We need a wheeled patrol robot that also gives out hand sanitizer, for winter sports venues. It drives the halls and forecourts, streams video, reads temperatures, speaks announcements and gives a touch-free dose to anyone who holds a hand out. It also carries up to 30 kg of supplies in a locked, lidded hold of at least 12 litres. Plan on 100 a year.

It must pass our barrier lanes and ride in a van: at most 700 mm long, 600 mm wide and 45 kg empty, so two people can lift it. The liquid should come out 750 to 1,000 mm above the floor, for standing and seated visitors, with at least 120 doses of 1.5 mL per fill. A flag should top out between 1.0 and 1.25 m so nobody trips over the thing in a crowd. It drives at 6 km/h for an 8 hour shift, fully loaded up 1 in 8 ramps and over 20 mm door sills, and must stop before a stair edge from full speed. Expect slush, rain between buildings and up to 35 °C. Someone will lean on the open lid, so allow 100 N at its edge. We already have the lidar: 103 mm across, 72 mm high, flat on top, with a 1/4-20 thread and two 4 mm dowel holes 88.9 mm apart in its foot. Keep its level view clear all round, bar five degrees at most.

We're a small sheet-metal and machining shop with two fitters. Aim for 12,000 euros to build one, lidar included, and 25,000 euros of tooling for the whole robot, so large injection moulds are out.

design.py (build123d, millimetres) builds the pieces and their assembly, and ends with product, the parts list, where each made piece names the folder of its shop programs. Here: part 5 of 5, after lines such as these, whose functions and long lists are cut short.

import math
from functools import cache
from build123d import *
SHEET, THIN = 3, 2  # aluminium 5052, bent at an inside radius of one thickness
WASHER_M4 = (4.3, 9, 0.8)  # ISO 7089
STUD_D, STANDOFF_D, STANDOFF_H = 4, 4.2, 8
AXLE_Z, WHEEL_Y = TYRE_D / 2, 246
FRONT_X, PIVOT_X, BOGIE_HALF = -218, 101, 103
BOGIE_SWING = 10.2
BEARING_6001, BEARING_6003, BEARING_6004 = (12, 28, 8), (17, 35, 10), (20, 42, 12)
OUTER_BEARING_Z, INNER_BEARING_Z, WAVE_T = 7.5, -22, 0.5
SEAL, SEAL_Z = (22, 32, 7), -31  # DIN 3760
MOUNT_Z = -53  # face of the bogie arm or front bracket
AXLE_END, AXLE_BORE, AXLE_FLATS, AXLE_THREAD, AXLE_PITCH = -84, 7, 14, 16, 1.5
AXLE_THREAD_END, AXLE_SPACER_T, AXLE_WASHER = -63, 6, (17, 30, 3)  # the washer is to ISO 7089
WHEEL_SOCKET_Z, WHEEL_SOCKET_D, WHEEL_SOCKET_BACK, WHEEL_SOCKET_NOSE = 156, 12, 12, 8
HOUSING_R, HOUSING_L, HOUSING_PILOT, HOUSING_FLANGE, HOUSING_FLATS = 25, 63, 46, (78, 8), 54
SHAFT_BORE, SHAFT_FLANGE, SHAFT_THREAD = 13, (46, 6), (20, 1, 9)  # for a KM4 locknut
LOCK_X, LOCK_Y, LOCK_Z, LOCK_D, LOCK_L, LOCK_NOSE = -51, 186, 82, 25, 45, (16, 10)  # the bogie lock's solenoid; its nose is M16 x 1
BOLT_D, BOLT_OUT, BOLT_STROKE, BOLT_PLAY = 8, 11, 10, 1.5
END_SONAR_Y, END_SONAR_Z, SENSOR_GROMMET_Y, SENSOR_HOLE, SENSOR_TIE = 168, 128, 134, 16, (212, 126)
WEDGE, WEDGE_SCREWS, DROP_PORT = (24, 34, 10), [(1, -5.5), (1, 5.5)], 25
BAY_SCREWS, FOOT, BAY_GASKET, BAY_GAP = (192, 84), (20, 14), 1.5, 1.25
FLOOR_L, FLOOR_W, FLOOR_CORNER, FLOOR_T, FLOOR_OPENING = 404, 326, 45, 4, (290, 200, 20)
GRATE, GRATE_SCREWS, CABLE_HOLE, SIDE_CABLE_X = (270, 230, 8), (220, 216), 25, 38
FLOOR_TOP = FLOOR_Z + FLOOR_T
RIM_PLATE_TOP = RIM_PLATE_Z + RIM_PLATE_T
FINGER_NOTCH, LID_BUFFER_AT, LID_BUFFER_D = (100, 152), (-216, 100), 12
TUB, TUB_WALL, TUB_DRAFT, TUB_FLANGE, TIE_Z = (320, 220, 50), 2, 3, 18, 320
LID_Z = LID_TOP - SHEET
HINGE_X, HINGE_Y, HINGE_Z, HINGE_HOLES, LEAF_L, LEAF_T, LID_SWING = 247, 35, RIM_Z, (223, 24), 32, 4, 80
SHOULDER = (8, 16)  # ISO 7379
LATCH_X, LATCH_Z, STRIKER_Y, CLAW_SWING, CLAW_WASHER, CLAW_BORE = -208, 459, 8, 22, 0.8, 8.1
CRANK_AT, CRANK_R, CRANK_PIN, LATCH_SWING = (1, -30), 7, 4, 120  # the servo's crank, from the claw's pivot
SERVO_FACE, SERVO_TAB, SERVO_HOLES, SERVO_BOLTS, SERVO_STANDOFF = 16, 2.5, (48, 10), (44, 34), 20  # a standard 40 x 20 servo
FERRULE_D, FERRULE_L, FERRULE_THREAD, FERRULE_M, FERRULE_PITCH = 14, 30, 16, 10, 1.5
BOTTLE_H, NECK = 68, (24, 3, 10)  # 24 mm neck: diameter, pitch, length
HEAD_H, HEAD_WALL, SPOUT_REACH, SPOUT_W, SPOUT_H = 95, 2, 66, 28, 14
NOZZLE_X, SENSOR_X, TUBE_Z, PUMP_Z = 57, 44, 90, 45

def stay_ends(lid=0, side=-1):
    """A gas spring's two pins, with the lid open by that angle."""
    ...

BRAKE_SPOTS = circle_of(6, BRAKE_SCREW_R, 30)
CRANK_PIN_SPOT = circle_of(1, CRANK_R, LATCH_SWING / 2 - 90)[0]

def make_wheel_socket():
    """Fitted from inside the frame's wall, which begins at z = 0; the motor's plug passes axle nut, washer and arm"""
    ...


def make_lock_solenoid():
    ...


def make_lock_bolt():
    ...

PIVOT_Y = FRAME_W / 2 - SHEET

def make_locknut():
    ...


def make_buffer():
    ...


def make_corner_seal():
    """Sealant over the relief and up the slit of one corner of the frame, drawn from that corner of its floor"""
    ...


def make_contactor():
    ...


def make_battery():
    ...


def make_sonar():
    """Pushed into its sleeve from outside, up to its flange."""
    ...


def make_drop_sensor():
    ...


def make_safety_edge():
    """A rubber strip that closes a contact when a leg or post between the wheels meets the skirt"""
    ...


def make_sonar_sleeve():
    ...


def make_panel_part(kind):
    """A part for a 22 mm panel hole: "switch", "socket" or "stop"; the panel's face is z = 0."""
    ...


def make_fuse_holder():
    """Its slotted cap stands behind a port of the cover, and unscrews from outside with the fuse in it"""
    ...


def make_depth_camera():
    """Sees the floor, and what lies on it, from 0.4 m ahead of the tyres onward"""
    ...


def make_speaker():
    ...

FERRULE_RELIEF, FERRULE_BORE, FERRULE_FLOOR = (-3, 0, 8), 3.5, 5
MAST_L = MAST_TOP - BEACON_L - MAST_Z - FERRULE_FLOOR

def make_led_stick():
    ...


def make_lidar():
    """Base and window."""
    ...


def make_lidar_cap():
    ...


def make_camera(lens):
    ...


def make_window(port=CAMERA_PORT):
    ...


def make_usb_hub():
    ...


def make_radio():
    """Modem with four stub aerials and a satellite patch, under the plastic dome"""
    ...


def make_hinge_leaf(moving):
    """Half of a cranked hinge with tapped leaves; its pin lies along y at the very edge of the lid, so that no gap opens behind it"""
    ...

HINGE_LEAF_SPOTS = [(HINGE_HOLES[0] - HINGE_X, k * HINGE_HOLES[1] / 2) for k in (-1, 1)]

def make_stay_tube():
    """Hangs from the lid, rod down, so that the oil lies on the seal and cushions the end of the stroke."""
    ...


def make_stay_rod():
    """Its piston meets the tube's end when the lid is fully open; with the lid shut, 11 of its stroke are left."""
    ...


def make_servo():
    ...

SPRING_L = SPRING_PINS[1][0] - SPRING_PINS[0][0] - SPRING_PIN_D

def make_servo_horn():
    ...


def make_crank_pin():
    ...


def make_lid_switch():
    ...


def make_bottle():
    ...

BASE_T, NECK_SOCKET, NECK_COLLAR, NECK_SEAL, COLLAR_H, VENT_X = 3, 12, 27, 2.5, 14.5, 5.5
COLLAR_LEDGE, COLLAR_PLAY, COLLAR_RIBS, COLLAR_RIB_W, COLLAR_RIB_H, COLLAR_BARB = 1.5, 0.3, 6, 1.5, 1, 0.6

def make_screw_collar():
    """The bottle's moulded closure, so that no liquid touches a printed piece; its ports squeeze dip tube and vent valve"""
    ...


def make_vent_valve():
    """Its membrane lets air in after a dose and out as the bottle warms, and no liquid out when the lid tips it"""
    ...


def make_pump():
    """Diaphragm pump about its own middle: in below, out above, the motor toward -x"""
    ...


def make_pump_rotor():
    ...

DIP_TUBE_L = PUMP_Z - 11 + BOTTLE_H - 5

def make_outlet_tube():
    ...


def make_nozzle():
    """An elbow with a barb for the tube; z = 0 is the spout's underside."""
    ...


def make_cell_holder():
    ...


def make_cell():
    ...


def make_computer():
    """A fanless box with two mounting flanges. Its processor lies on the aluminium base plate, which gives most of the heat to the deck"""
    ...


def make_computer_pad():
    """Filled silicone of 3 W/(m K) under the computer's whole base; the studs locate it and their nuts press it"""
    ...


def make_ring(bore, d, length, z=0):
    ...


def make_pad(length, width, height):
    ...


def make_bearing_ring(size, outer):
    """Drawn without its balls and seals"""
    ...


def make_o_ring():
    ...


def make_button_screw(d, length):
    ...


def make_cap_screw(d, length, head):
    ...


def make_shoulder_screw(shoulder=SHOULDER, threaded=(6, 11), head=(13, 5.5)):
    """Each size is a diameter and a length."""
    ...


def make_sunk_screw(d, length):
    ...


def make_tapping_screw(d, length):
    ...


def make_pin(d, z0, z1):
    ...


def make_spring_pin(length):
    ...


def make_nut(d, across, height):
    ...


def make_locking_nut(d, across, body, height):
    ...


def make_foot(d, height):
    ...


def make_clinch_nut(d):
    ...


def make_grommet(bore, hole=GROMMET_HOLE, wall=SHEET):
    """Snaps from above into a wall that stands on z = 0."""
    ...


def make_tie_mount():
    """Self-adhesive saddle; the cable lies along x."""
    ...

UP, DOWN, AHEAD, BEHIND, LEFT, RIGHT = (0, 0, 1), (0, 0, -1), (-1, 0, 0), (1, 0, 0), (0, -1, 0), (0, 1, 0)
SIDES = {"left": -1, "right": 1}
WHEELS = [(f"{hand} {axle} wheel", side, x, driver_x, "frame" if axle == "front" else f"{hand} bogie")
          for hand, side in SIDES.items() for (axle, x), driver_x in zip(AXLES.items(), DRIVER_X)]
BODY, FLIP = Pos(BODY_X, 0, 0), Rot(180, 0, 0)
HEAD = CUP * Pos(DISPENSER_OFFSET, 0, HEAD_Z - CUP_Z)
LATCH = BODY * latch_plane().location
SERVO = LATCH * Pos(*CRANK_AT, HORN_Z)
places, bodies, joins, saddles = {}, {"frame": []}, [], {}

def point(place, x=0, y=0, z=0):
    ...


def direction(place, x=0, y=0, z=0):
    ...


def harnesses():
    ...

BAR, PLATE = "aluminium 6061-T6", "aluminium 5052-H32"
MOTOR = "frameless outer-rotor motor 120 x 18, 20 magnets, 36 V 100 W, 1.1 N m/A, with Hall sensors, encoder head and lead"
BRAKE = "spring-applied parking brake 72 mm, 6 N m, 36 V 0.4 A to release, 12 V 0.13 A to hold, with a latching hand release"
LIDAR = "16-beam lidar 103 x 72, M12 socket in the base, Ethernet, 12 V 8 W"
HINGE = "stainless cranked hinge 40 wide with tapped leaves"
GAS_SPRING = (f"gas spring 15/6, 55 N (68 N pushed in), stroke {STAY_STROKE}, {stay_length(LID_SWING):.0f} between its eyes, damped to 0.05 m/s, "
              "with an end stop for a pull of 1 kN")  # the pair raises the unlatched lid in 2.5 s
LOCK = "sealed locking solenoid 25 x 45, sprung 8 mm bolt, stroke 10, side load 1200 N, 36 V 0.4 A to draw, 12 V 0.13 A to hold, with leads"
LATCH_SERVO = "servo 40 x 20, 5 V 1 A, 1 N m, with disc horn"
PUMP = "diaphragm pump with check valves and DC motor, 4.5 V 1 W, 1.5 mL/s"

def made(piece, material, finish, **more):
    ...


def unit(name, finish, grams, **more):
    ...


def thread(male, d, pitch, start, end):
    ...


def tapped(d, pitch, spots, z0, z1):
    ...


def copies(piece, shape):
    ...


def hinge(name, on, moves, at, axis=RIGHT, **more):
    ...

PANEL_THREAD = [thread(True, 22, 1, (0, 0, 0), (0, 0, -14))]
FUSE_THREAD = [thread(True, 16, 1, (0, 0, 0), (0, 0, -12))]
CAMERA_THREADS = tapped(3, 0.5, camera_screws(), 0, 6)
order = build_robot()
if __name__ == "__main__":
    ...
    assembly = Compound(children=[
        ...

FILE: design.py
        *copies("Wave washer", make_ring(12.2, 17, WAVE_T)),  # Wave washer
        *copies("Lip seal", make_ring(*SEAL)),  # Lip seal
        *copies("O-ring", make_o_ring()),  # O-ring
        *copies("Bearing 6001 outer ring", make_bearing_ring(BEARING_6001, outer=True)),  # Bearing 6001 outer ring
        *copies("Bearing 6001 inner ring", make_bearing_ring(BEARING_6001, outer=False)),  # Bearing 6001 inner ring
        *copies("Bearing 6003 outer ring", make_bearing_ring(BEARING_6003, outer=True)),  # Bearing 6003 outer ring
        *copies("Bearing 6003 inner ring", make_bearing_ring(BEARING_6003, outer=False)),  # Bearing 6003 inner ring
        *copies("Bearing 6004 outer ring", make_bearing_ring(BEARING_6004, outer=True)),  # Bearing 6004 outer ring
        *copies("Bearing 6004 inner ring", make_bearing_ring(BEARING_6004, outer=False)),  # Bearing 6004 inner ring
        *copies("Axle washer", make_ring(*AXLE_WASHER)),  # Axle washer
        *copies("Axle nut", make_locking_nut(AXLE_THREAD, 24, 12, 16)),  # Axle nut
        *copies("Locknut KM4", make_locknut()),  # Locknut KM4
        *copies("Rubber stop", make_buffer()),  # Rubber stop
        *copies("Lock solenoid", make_lock_solenoid()),  # Lock solenoid
        *copies("Lock bolt", make_lock_bolt()),  # Lock bolt
        *copies("Battery", make_battery()),  # Battery
        *copies("Main switch", make_panel_part("switch")),  # Main switch
        *copies("Charge socket", make_panel_part("socket")),  # Charge socket
        *copies("Stop button", make_panel_part("stop")),  # Stop button
        *copies("Panel nut", make_nut(22, 25, 4)),  # Panel nut
        *copies("Main fuse", make_fuse_holder()),  # Main fuse
        *copies("Bus fuse", make_fuse_holder()),  # Bus fuse
        *copies("Panel nut M16", make_nut(16, 19, 4)),  # Panel nut M16
        *copies("Contactor", make_contactor()),  # Contactor
        *copies("Wheel socket", make_wheel_socket()),  # Wheel socket
        *copies("Socket nut", make_nut(WHEEL_SOCKET_D, 14, 3)),  # Socket nut
        *copies("Corner seal", make_corner_seal()),  # Corner seal
        *copies("Thermal pad", make_pad(36, 20, STANDOFF_H - SHEET)),  # Thermal pad
        *copies("Computer pad", make_computer_pad()),  # Computer pad
        *copies("Computer", make_computer()),  # Computer
        *copies("Sonar", make_sonar()),  # Sonar
        *copies("End sonar", make_sonar()),  # End sonar
        *copies("Drop sensor", make_drop_sensor()),  # Drop sensor
        *copies("Drop window", make_window(DROP_PORT)),  # Drop window
        *copies("Safety edge", make_safety_edge()),  # Safety edge
        *copies("Depth camera", make_depth_camera()),  # Depth camera
        *copies("Sonar sleeve", make_sonar_sleeve()),  # Sonar sleeve
        *copies("Axle bush", make_ring(4.3, AXLE_BORE + 0.5, 8)),  # Axle bush
        *copies("Brake bush", make_ring(4.3, AXLE_BORE + 0.5, 8)),  # Brake bush
        *copies("Grommet", make_grommet(6.2, SENSOR_HOLE)),  # Grommet
        *copies("Small grommet", make_grommet(3.2)),  # Small grommet
        *copies("Large grommet", make_grommet(20, CABLE_HOLE, FLOOR_T)),  # Large grommet
        *copies("Trunk grommet", make_grommet(7.4, CABLE_HOLE, FLOOR_T)),  # Trunk grommet
        *copies("Tie mount", make_tie_mount()),  # Tie mount
        *copies("Speaker", make_speaker()),  # Speaker
        *copies("LED stick", make_led_stick()),  # LED stick
        *copies("Lidar", make_lidar()),  # Lidar
        *copies("Lidar cap", make_lidar_cap()),  # Lidar cap
        *copies("Lidar screw", make_cap_screw(6.35, 19, 9.5)),  # Lidar screw
        *copies("Dowel", make_pin(4, 0, 10)),  # Dowel
        *copies("Colour camera", make_camera(14)),  # Colour camera
        *copies("Thermal camera", make_camera(16)),  # Thermal camera
        *copies("Glass window", make_window()),  # Glass window
        *copies("Germanium window", make_window()),  # Germanium window
        *copies("USB hub", make_usb_hub()),  # USB hub
        *copies("Radio", make_radio()),  # Radio
        *copies("Hinge rim leaf", make_hinge_leaf(moving=False)),  # Hinge rim leaf
        *copies("Hinge lid leaf", make_hinge_leaf(moving=True)),  # Hinge lid leaf
        *copies("Gas spring tube", make_stay_tube()),  # Gas spring tube
        *copies("Gas spring rod", make_stay_rod()),  # Gas spring rod
        *copies("Shoulder screw", make_shoulder_screw()),  # Shoulder screw
        *copies("Latch servo", make_servo()),  # Latch servo
        *copies("Servo horn", make_servo_horn()),  # Servo horn
        *copies("Crank pin", make_crank_pin()),  # Crank pin
        *copies("Claw pivot", make_shoulder_screw((SHOULDER[0], 4), head=(13, 4))),  # Claw pivot
        *copies("Claw washer", make_ring(8.2, 15, CLAW_WASHER)),  # Claw washer
        *copies("Claw pin", make_spring_pin(10)),  # Claw pin
        *copies("Anchor pin", make_spring_pin(14)),  # Anchor pin
        *copies("Servo standoff", make_ring(3, STANDOFF_D, SERVO_STANDOFF)),  # Servo standoff
        *copies("Lid switch", make_lid_switch()),  # Lid switch
        *copies("Lid magnet", make_pin(8, 0, 3)),  # Lid magnet
        *copies("Lid buffer", make_foot(LID_BUFFER_D, LID_Z - RIM_PLATE_TOP)),  # Lid buffer
        *copies("Security screw", make_button_screw(4, 8)),  # Security screw
        *copies("Bottle", make_bottle()),  # Bottle
        *copies("Screw collar", make_screw_collar()),  # Screw collar
        *copies("Neck seal", make_ring(17, NECK[0], NECK_SEAL)),  # Neck seal
        *copies("Vent valve", make_vent_valve()),  # Vent valve
        *copies("Pump", make_pump()),  # Pump
        *copies("Pump rotor", make_pump_rotor()),  # Pump rotor
        *copies("Dip tube", make_ring(2, 4, DIP_TUBE_L)),  # Dip tube
        *copies("Outlet tube", make_outlet_tube()),  # Outlet tube
        *copies("Nozzle", make_nozzle()),  # Nozzle
        *copies("Cell holder", make_cell_holder()),  # Cell holder
        *copies("Cell", make_cell()),  # Cell
        *copies("Grub screw", make_pin(5, -20, 0)),  # Grub screw
        *copies("Screw M3x6", make_button_screw(3, 6)),  # Screw M3x6
        *copies("Screw M3x8", make_button_screw(3, 8)),  # Screw M3x8
        *copies("Screw M3x16", make_button_screw(3, 16)),  # Screw M3x16
        *copies("Screw M4x8", make_button_screw(4, 8)),  # Screw M4x8
        *copies("Screw M4x10", make_button_screw(4, 10)),  # Screw M4x10
        *copies("Screw M4x12", make_button_screw(4, 12)),  # Screw M4x12
        *copies("Screw M4x16", make_button_screw(4, 16)),  # Screw M4x16
        *copies("Screw M5x10", make_button_screw(5, 10)),  # Screw M5x10
        *copies("Screw M5x16", make_button_screw(5, 16)),  # Screw M5x16
        *copies("Screw M5x25", make_button_screw(5, 25)),  # Screw M5x25
        *copies("Screw M6x12", make_button_screw(6, 12)),  # Screw M6x12
        *copies("Screw M6x16", make_button_screw(6, 16)),  # Screw M6x16
        *copies("Screw M6x20", make_cap_screw(6, 20, 10)),  # Screw M6x20
        *copies("Sunk screw M3x10", make_sunk_screw(3, 10)),  # Sunk screw M3x10
        *copies("Tapping screw 2.2x6.5", make_tapping_screw(2.2, 6.5)),  # Tapping screw 2.2x6.5
        *copies("Tapping screw 2.9x9.5", make_tapping_screw(2.9, 9.5)),  # Tapping screw 2.9x9.5
        *copies("Locknut M4", make_locking_nut(4, 7, 3.2, 5)),  # Locknut M4
        *copies("Washer M4", make_ring(*WASHER_M4)),  # Washer M4
        *copies("Rubber foot", make_foot(*FOOT)),  # Rubber foot
        *copies("Locknut M6", make_locking_nut(6, 10, 5.2, 7)),  # Locknut M6
        *copies("Clinch nut M3", make_clinch_nut(3)),  # Clinch nut M3
        *copies("Clinch nut M4", make_clinch_nut(4)),  # Clinch nut M4
        *copies("Clinch nut M5", make_clinch_nut(5)),  # Clinch nut M5
        *copies("Clinch nut M6", make_clinch_nut(6)),  # Clinch nut M6
        *copies("Standoff", make_ring(3, STANDOFF_D, STANDOFF_H)),  # Standoff
        *copies("Stud M4", make_pin(STUD_D, 0, 12)),  # Stud M4
        *copies("Insert M3", make_ring(3, 4, 4, -4)),  # Insert M3
        *copies("Insert M4", make_ring(4, 5, 6, -6)),  # Insert M4
        *copies("Insert M5", make_ring(5, 6, 8, -8)),  # Insert M5
        *copies("Insert M10", make_ring(FERRULE_M, FERRULE_M + 1, FERRULE_THREAD, -FERRULE_THREAD)),  # Insert M10
    ])

    stays = [(hand, *(Vector(point(BODY, *pin)) for pin in stay_ends(side=side))) for hand, side in SIDES.items()]
    pieces = {
        **made("Tyre", "rubber NR", "#3a3c3f rubber"),
        **made("Hub", BAR, "#141416 anodised"),
        **made("Hub cover", BAR, "#141416 anodised"),
        **made("Axle", "alloy steel 42CrMo4", "zinc steel"),
        **made("Axle sleeve", "stainless steel 303", "stainless steel"),
        **made("Axle spacer", BAR, "aluminium"),
        **made("Wheel cap", "ASA", "#2a2c31 plastic"),
        **made("Bogie arm", BAR, "#141416 anodised"),
        **made("Pivot housing", BAR, "aluminium"),
        **made("Pivot shaft", "steel C45", "zinc steel"),
        **made("Pivot spacer", BAR, "aluminium"),
        **made("Pivot doubler", BAR, "aluminium"),
        **made("Stop spacer", BAR, "aluminium"),
        **made("Lock bracket", PLATE, "aluminium"),
        **made("Frame", PLATE, "aluminium"),
        **made("Front bracket", "structural steel S355", "zinc steel"),
        **made("Bracket shim", PLATE, "aluminium"),
        **made("Drop wedge", "PA12", "#1c1c20 plastic"),
        **made("Deck", PLATE, "aluminium"),
        **made("Battery strap", PLATE, "aluminium"),
        **made("Battery tray", BAR, "aluminium"),
        **made("Battery pad", "foam", "black foam"),
        **made("Bay gasket", "rubber EPDM", "black rubber"),
        **made("Chassis cover", "ASA", "#0b0b0e plastic"),
        **made("Plinth", "ASA", "#0b0b0e plastic"),
        **made("Left head lens", "PA12", "white plastic"),
        **made("Right head lens", "PA12", "white plastic"),
        **made("Left tail lens", "PA12", "white plastic"),
        **made("Right tail lens", "PA12", "white plastic"),
        **made("Camera collar", "PA12", "#1c1c20 plastic"),
        **made("Deck spacer", BAR, "aluminium"),
        **made("Body post", BAR, "aluminium"),
        **made("Body floor", BAR, "aluminium"),
        **made("Floor gasket", "foam", "black foam"),
        **made("Foam kerb", "foam", "black foam", folder="floor_gasket"),
        **made("Floor grate", BAR, "aluminium"),
        **made("Rim plate", BAR, "aluminium"),
        **made("Tub", "ABS", "grey plastic"),
        **made("Lid gasket", "foam", "black foam"),
        **made("Left shell", "ASA", "#f6f6fb paint"),
        **made("Right shell", "ASA", "#f6f6fb paint"),
        **made("Seam strip", "PA12", "white plastic"),
        **made("Lower block", "PA12", "white plastic"),
        **made("Upper block", "PA12", "white plastic"),
        **made("Speaker grille", "PA12", "#1c1c20 plastic"),
        **made("Mast foot", "PA12", "#1c1c20 plastic"),
        **made("Mast ferrule", "steel C45", "black zinc steel",
               threads=[thread(True, FERRULE_M, FERRULE_PITCH, (0, 0, FERRULE_RELIEF[0]), (0, 0, -FERRULE_THREAD))]),
        "Mast": unit(f"pultruded glass-fibre tube 6 x 4, {MAST_L} long", "#141416 plastic", 16),
        **made("Beacon", "resin", "white plastic"),
        **made("Pennant", "fabric", "#5fdcc0 fabric"),
        **made("Dome", "PC-ABS", "#08080c plastic"),
        **made("Dome block", "PA12", "white plastic"),
        **made("End block", "PA12", "white plastic"),
        **made("Lid frame", BAR, "aluminium"),
        **made("Lid hatch", "ABS", "grey plastic"),
        **made("Lidar bridge", PLATE, "aluminium"),
        **made("Lidar seat", BAR, "#141416 anodised"),
        **made("Seat gasket", "foam", "black foam"),
        **made("Camera bracket", PLATE, "aluminium"),
        **made("Lug", "stainless steel 304", "stainless steel"),
        **made("Servo bracket", PLATE, "aluminium"),
        **made("Latch claw", "stainless steel 304", "stainless steel"),
        **made("Claw spring", "stainless steel 304", "stainless steel"),
        **made("Cup", "PA12", "#fbfbfb paint"),
        **made("Head chassis", "PA12", "#fbfbfb paint"),
        **made("Head shell", "PA12", "#fbfbfb paint"),
        **made("Head cap", "PA12", "#fbfbfb paint"),
        **made("Motor controller", "FR4", "green plastic"),
        **made("Power board", "FR4", "green plastic"),
        **made("Supervisor board", "FR4", "green plastic"),
        **made("Lamp board", "FR4", "green plastic"),
        **made("Dispenser board", "FR4", "green plastic"),
        "Stator": unit(MOTOR, "copper", 690),
        "Encoder head": unit(MOTOR, "green plastic", 4),
        "Magnet ring": unit(MOTOR, "steel", 280),
        "Encoder ring": unit("multipole encoder ring 54 x 40 x 2.5, 72 poles", "dark grey plastic", 9),
        "Brake": unit(BRAKE, "blackened steel", 580, threads=tapped(4, 0.7, BRAKE_SPOTS, MOUNT_Z, MOUNT_Z + 10)),
        "Brake disc": unit(BRAKE, "dark grey plastic", 20),
        "Key": unit("parallel key DIN 6885 A 6 x 6 x 12", "steel", 3),
        "Wave washer": unit("wave washer for a 12 mm shaft, 17 x 12.2 x 0.2, free height 1.5", "steel", 0.2, flexible=True),
        "Lip seal": unit("shaft seal DIN 3760 A 22 x 32 x 7", "black rubber", 5, material="rubber NBR"),
        "O-ring": {"bought": "ORING 117x1.5"},
        "Bearing 6001 outer ring": {"bought": "BEARING 6001"},
        "Bearing 6001 inner ring": {"bought": "BEARING 6001"},
        "Bearing 6003 outer ring": {"bought": "BEARING 6003"},
        "Bearing 6003 inner ring": {"bought": "BEARING 6003"},
        "Bearing 6004 outer ring": {"bought": "BEARING 6004"},
        "Bearing 6004 inner ring": {"bought": "BEARING 6004"},
        "Axle washer": {"bought": "ISO7089 M16"},
        "Axle nut": unit("nylon-insert nut DIN 985 M16 x 1.5", "zinc steel", 32, threads=tapped(AXLE_THREAD, AXLE_PITCH, [(0, 0)], 0, 16)),
        "Locknut KM4": unit("self-locking bearing nut KM4, M20 x 1", "steel", 20, threads=tapped(*SHAFT_THREAD[:2], [(0, 0)], 0, -6)),
        "Rubber stop": unit("rubber buffer 25 x 40, 70 Shore A, with an M5 insert", "black rubber", 30, material="rubber NR",
                            threads=tapped(5, 0.8, [(0, 0)], 0, -9)),
        "Lock solenoid": unit(LOCK, "blackened steel", 125, threads=[thread(True, LOCK_NOSE[0], 1, (0, 0, 0), (0, 0, LOCK_NOSE[1]))]),
        "Lock bolt": unit(LOCK, "stainless steel", 28),
        "Battery": unit("lithium-ion battery 10S8P 36 V 28 Ah 1008 Wh, with 25 A BMS protection, thermistor, thermal fuse and a fused one-way charge port", "#27407a plastic", 4300),
        "Main switch": unit("latching main switch 22 mm, 48 V DC 30 A", "stainless steel", 45, threads=PANEL_THREAD),
        "Charge socket": unit("keyed charge socket 22 mm, 42 V 5 A, with a break contact on leads, which the plug opens", "black plastic", 25,
                              threads=PANEL_THREAD),
        "Stop button": unit("emergency stop switch 22 mm, 40 mm mushroom, two NC contacts in series, 24 V 2 A", "#c8323c plastic", 45,
                            threads=PANEL_THREAD),
        "Panel nut": unit("panel nut M22 x 1", "steel", 5, threads=tapped(22, 1, [(0, 0)], 0, 4)),
        "Main fuse": unit("sealed panel fuse holder with a ceramic fuse 6.3 x 32, 25 A, 125 V DC", "black plastic", 20, threads=FUSE_THREAD),
        "Bus fuse": unit("sealed panel fuse holder with a ceramic fuse 6.3 x 32, 10 A slow, 125 V DC", "black plastic", 20, threads=FUSE_THREAD),
        "Panel nut M16": unit("panel nut M16 x 1", "steel", 4, threads=tapped(16, 1, [(0, 0)], 0, 4)),
        "Contactor": unit("sealed DC contactor with magnetic blow-out, breaks 30 A at 150 V DC, coil 12 V 0.2 A", "black plastic", 110),
        "Wheel socket": unit("sealed 10-pole push-pull panel socket M12 x 1, 5 A, with leads", "chrome", 14,
                             threads=[thread(True, WHEEL_SOCKET_D, 1, (0, 0, 0), (0, 0, WHEEL_SOCKET_NOSE))]),
        "Socket nut": unit("panel nut M12 x 1", "chrome", 1.5, threads=tapped(WHEEL_SOCKET_D, 1, [(0, 0)], 0, 3)),
        "Corner seal": unit("bead of polyurethane seam sealant", "grey rubber", 3, material="rubber"),
        "Thermal pad": unit("thermal gap pad 36 x 20 x 5", "#7fa6c9 rubber", 9, material="silicone"),
        "Computer pad": unit("self-adhesive thermal gap pad on glass cloth, 100 x 158 x 0.25, with four holes", "#7fa6c9 rubber", 12, material="silicone"),
        "Computer": unit("fanless navigation computer 12 V 25 W, conduction-cooled through its base, rated for 80 C at the base and 60 C ambient",
                         "dark grey paint", 650),
        "Sonar": unit("sealed ultrasonic sensor 16 mm, 200 kHz, beam 14 degrees, 5 V 15 mA, with lead", "#34343a plastic", 12),  # passes between the tyres
        "End sonar": unit("sealed ultrasonic sensor 16 mm, 58 kHz, beam 110 x 50 degrees, 5 V 15 mA, with lead", "#141416 plastic", 12),
        "Drop sensor": unit("sealed time-of-flight distance switch 31 x 20 x 11, range 1.5 m, 10 ms, NPN output, 12 V 20 mA, with lead", "black plastic", 12),
        "Drop window": unit("black infrared-pass glass window 25 x 2", "#0b0b0e plastic", 2.5, material="glass"),
        "Safety edge": unit("self-adhesive safety edge 12 x 7, 350 long, with 8k2 end resistor and lead", "#0b0b0e rubber", 22, material="rubber EPDM"),
        "Depth camera": unit("USB depth camera module, 80 x 55 degrees, 0.2 to 4 m, 5 V 2 W", "#101014 plastic", 25),
        "Sonar sleeve": unit("rubber sleeve for a 16 mm ultrasonic sensor", "black rubber", 2, material="rubber EPDM"),
        "Axle bush": unit("cable sealing bush for a 7 mm hole, bore 4.3", "black rubber", 0.3, material="rubber EPDM"),
        "Brake bush": unit("cable sealing bush for a 7 mm hole, bore 4.3", "black rubber", 0.3, material="rubber EPDM"),
        "Grommet": unit("split grommet for a 16 mm hole, bore 6.2", "black rubber", 2, material="rubber EPDM"),
        "Small grommet": unit("grommet for a 10 mm hole, bore 3.2", "black rubber", 1, material="rubber EPDM"),
        "Large grommet": unit("grommet for a 25 mm hole, bore 20", "black rubber", 2, material="rubber EPDM"),
        "Trunk grommet": unit("split grommet for a 25 mm hole, bore 7.4", "black rubber", 4.5, material="rubber EPDM"),
        "Tie mount": unit("self-adhesive cable tie mount 19 x 19, acrylic adhesive for 80 C", "white plastic", 1, material="PA6"),
        "Speaker": unit("weatherproof loudspeaker 64 mm, 8 ohm 3 W", "black plastic", 70),
        "LED stick": unit("LED light stick 4 x 112, 12 V 1 W, with leads", "white plastic", 3),
        "Lidar": unit(LIDAR, "#1b2a44 plastic", 700, threads=tapped(6.35, 1.27, [(0, 0)], 0, 9)),
        "Lidar cap": unit(LIDAR, "aluminium", 130),
        "Lidar screw": unit("socket cap screw 1/4-20 x 3/4", "steel", 7, threads=[thread(True, 6.35, 1.27, (0, 0, 0), (0, 0, -19))]),
        "Dowel": {"bought": "ISO2338 4x10"},
        "Colour camera": unit("USB colour camera module with M12 lens, 5 V 1 W", "black plastic", 30, threads=CAMERA_THREADS),
        "Thermal camera": unit("USB thermal camera module 256 x 192, 5 V 1 W", "dark grey paint", 35, threads=CAMERA_THREADS),
        "Glass window": unit("tinted glass window 16 x 2", "#101014 plastic", 1, material="glass"),
        "Germanium window": unit("hard-coated germanium window 16 x 2", "#15151a plastic", 2, material="glass"),
        "USB hub": unit("four-port USB 3 hub 5 V", "dark grey paint", 80),
        "Radio": unit("USB modem for 4G, Wi-Fi and GNSS with aerials, 5 V 3 W", "black plastic", 110),
        "Hinge rim leaf": unit(HINGE, "stainless steel", 35,
                               threads=tapped(4, 0.7, HINGE_LEAF_SPOTS, RIM_PLATE_TOP - HINGE_Z, RIM_PLATE_TOP + LEAF_T - HINGE_Z)),
        "Hinge lid leaf": unit(HINGE, "stainless steel", 28,
                               threads=tapped(4, 0.7, HINGE_LEAF_SPOTS, LID_Z - HINGE_Z, LID_Z - LEAF_T - HINGE_Z)),
        "Gas spring tube": unit(GAS_SPRING, "black paint", 85),
        "Gas spring rod": unit(GAS_SPRING, "chrome", 45),
        "Shoulder screw": unit("shoulder screw ISO 7379 8 x 16, M6", "steel", 14, threads=[thread(True, 6, 1, (0, 0, 0), (0, 0, -11))]),
        "Latch servo": unit(LATCH_SERVO, "black plastic", 55),
        "Servo horn": unit(LATCH_SERVO, "aluminium", 5, threads=tapped(3, 0.5, [CRANK_PIN_SPOT], 0, -4.9)),
        "Crank pin": unit("slotted shoulder stud DIN 927 M3, 4 x 8", "stainless steel", 1, threads=[thread(True, 3, 0.5, (0, 0, 0), (0, 0, -4.5))]),
        "Claw pivot": unit("shoulder screw 8 x 4, M6", "steel", 8, threads=[thread(True, 6, 1, (0, 0, 0), (0, 0, -11))]),
        "Claw washer": unit("nylon washer 8.2 x 15 x 0.8", "white plastic", 0.1, material="PA6"),
        "Claw pin": unit("grooved pin with a neck for a spring, DIN 1469 3 x 10", "stainless steel", 0.5),
        "Anchor pin": unit("grooved pin with a neck for a spring, DIN 1469 3 x 14", "stainless steel", 0.7),
        "Servo standoff": {"bought": "STANDOFF M3x20"},
        "Lid switch": unit("flanged reed switch 8 x 20, with lead", "white plastic", 4),
        "Lid magnet": {"bought": "MAGNET 8x3"},
        "Lid buffer": {"bought": "FOOT 12x9"},
        "Security screw": unit("button head screw M4 x 8 with a pin-Torx drive", "blackened steel", 1, threads=[thread(True, 4, 0.7, (0, 0, 0), (0, 0, -8))]),

        "Bottle": unit("bottle 250 mL, 73 x 68, with a holding groove and a 24 mm neck", "#fbfbfb plastic", 35, material="HDPE",
                       threads=[thread(True, *NECK[:2], (0, 0, 0), (0, 0, NECK[2]))]),
        "Screw collar": unit("ribbed screw closure for a 24 mm bottle neck, with two ports", "white plastic", 2.5, material="PP",
                             threads=tapped(*NECK[:2], [(0, 0)], COLLAR_LEDGE, NECK[2])),
        "Neck seal": unit("flat seal 24 x 17 x 2.5", "black rubber", 1, material="rubber EPDM"),
        "Vent valve": unit("vent plug for a 3 mm hole, with an oleophobic membrane, 0.4 L/h of air at 1.2 kPa, liquid-tight to 10 kPa", "clear", 0.1,
                           material="silicone"),
        "Pump": unit(PUMP, "white plastic", 22),
        "Pump rotor": unit(PUMP, "steel", 7),
        "Dip tube": unit("silicone tube 4 x 2, 97 long", "clear", 1, material="silicone", tube=4),
        "Outlet tube": unit("silicone tube 4 x 2, 82 long", "clear", 1, material="silicone", tube=4),
        "Nozzle": unit("elbow spray nozzle with a barb for 2 mm tube", "white plastic", 1, material="PA6"),
        "Cell holder": unit("clip holder for three AAA cells, with spring contacts, leads and a pull tab", "black plastic", 8, material="ABS"),
        "Cell": {"bought": "CELL AAA"},
        "Grub screw": {"bought": "ISO4026 M5x20"},
        "Screw M3x6": {"bought": "ISO7380 M3x6", "finish": "blackened steel"},
        "Screw M3x8": {"bought": "ISO7380 M3x8", "finish": "blackened steel"},
        "Screw M3x16": {"bought": "ISO7380 M3x16"},
        "Screw M4x8": {"bought": "ISO7380 M4x8"},
        "Screw M4x10": {"bought": "ISO7380 M4x10"},
        "Screw M4x12": {"bought": "ISO7380 M4x12"},
        "Screw M4x16": {"bought": "ISO7380 M4x16"},
        "Screw M5x10": {"bought": "ISO7380 M5x10"},
        "Screw M5x16": {"bought": "ISO7380 M5x16"},
        "Screw M5x25": {"bought": "ISO7380 M5x25"},
        "Screw M6x12": {"bought": "ISO7380 M6x12"},
        "Screw M6x16": {"bought": "ISO7380 M6x16"},
        "Screw M6x20": {"bought": "ISO4762 M6x20"},
        "Sunk screw M3x10": {"bought": "ISO10642 M3x10"},
        "Tapping screw 2.2x6.5": {"bought": "TAPPING 2.2x6.5"},
        "Tapping screw 2.9x9.5": {"bought": "TAPPING 2.9x9.5"},
        "Locknut M4": {"bought": "ISO10511 M4"},
        "Washer M4": {"bought": "ISO7089 M4"},
        "Rubber foot": {"bought": "FOOT 20x14"},
        "Locknut M6": {"bought": "ISO7040 M6"},
        "Clinch nut M3": {"bought": "CLINCH M3"},
        "Clinch nut M4": {"bought": "CLINCH M4"},
        "Clinch nut M5": {"bought": "CLINCH M5"},
        "Clinch nut M6": {"bought": "CLINCH M6"},
        "Standoff": {"bought": "STANDOFF M3x8"},
        "Stud M4": {"bought": "STUD M4x12"},
        "Insert M3": {"bought": "INSERT M3x4"},
        "Insert M4": {"bought": "INSERT M4x6"},
        "Insert M5": {"bought": "INSERT M5x8"},
        "Insert M10": {"bought": "INSERT M10x16"},
    }
    product = {
        "name": "Six-wheeled patrol robot with sanitizer dispenser",
        "yearly": 100,
        "pieces": pieces,
        "bodies": bodies,
        "joins": joins,
        "joints": [
            *(hinge(f"{hand} bogie", "frame", f"{hand} bogie", (PIVOT_X, side * (PIVOT_Y + HOUSING_L / 2), AXLE_Z),
                    range=[-BOGIE_SWING, BOGIE_SWING], holds_by="load", after={f"{hand} lock": BOLT_STROKE}) for hand, side in SIDES.items()),
            *({"name": f"{hand} lock", "type": "slide", "on": "frame", "moves": f"{hand} bolt", "at": (LOCK_X, side * LOCK_Y, LOCK_Z),
               "axis": AHEAD, "range": [0, BOLT_STROKE]} for hand, side in SIDES.items()),
            *(hinge(wheel, carrier, wheel, (x, side * WHEEL_Y, AXLE_Z)) for wheel, side, x, _, carrier in WHEELS),
            hinge("latch", "frame", "crank", point(SERVO), LEFT, range=[0, LATCH_SWING]),
            hinge("claw", "frame", "claw", point(LATCH, z=SHEET / 2), LEFT, range=[0, CLAW_SWING]),
            hinge("lid", "frame", "lid", point(BODY, HINGE_X, 0, HINGE_Z), range=[0, LID_SWING], after={"latch": LATCH_SWING}),
            # A gas spring on each side holds the lid open, and the claw holds it shut
            *(hinge(f"{hand} stay swing", "lid", f"{hand} stay tube", head) for hand, _, head in stays),
            *({"name": f"{hand} stay stroke", "type": "slide", "on": f"{hand} stay tube", "moves": f"{hand} stay rod", "at": (foot + head) / 2,
               "axis": (foot - head).normalized()} for hand, foot, head in stays),
            hinge("pump", "lid", "pump rotor", point(HEAD, -20, 0, PUMP_Z), direction(HEAD, x=1)),
        ],
        "loops": [{"between": [f"{hand} stay rod", "frame"], "at": foot, "axis": RIGHT} for hand, foot, _ in stays],
        "followers": [{"joint": "claw", "between": ["Latch claw-1", "Crank pin-1"], "toward": -1}],
        "springs": [{"copy": "Claw spring-1", "from": ["claw", point(places["Claw spring"][0])],
                     "to": ["frame", point(places["Claw spring"][0], z=SPRING_L)]}],
        "stops": [
            *({"joint": f"{hand} bogie", "at": way * BOGIE_SWING, "between": [f"Bogie arm-{k}", f"Rubber stop-{k + 1 - way}"]}
              for k, hand in enumerate(SIDES, 1) for way in (1, -1)),
            *({"joint": f"{hand} lock", "at": at, "between": [f"Lock bolt-{k}", f"Lock solenoid-{k}"]}
              for k, hand in enumerate(SIDES, 1) for at in (0, BOLT_STROKE)),
            {"joint": "lid", "at": 0, "between": ["Lid frame-1", "Lid buffer-1"]},
            *({"joint": "lid", "at": LID_SWING, "between": [f"Gas spring rod-{k}", f"Gas spring tube-{k}"]} for k in (1, 2)),
        ],
        "drives": [
            *({"joint": wheel[0], "by": [f"Stator-{k}", f"Magnet ring-{k}"], "rated": 3, "peak": 8, "speed": 1060, "brake": "middle" not in wheel[0]}
              for k, wheel in enumerate(WHEELS, 1)),
            *({"joint": f"{hand} lock", "by": [f"Lock solenoid-{k}", f"Lock bolt-{k}"], "rated": 3, "peak": 6, "speed": 100}
              for k, hand in enumerate(SIDES, 1)),
            {"joint": "latch", "by": ["Latch servo-1", "Servo horn-1"], "rated": 0.3, "peak": 1, "speed": 300},
            {"joint": "pump", "by": ["Pump-1", "Pump rotor-1"], "rated": 0.001, "peak": 0.004, "speed": 24000},
        ],
        "rolls": {"along": AHEAD, "wheels": [[wheel[0], f"Tyre-{k}"] for k, wheel in enumerate(WHEELS, 1)]},
        "tools": [{"on": "Tub-1", "at": point(BODY, 0, 0, FLOOR_TOP + TUB_WALL), "payload_kg": 30}],
        "carries": [{"on": ["Tub-1"], "newtons": 300}],
        "harnesses": harnesses(),
        "order": order,
        "show": [
            {"light": True, "seconds": 0.3},
            {"move": {"left lock": BOLT_STROKE, "right lock": BOLT_STROKE}, "seconds": 0.2},
            {"move": {"roll": 600}, "seconds": 2},
            {"move": {"left lock": 0, "right lock": 0}, "seconds": 0.2},
            {"move": {"pump": 1440}, "seconds": 1, "steady": True},
            {"move": {"latch": LATCH_SWING}, "seconds": 0.5},
            {"move": {"lid": LID_SWING}, "seconds": 2.5},
            {"move": {"lid": 0}, "seconds": 1.2},  # pushed shut by hand
            {"move": {"latch": 0, "left lock": BOLT_STROKE, "right lock": BOLT_STROKE}, "seconds": 0.5},
            {"move": {"roll": 0}, "seconds": 1.5},
            {"move": {"left lock": 0, "right lock": 0}, "seconds": 0.2},
        ],
        "spec": {
            "grams": 41000,
            "loads": [{"joint": "lid", "newtons": 100}],
            "volts": 36, "watts": 90, "run_hours": 8,
            "flows": [{"of": "alcohol", "bar": 0.5, "bore": 1.5, "in": point(HEAD, 0, 0, 7 - BOTTLE_H),
                       "out": point(HEAD, NOZZLE_X, 0, HEAD_H - SPOUT_H - 3)}],
        },
    }
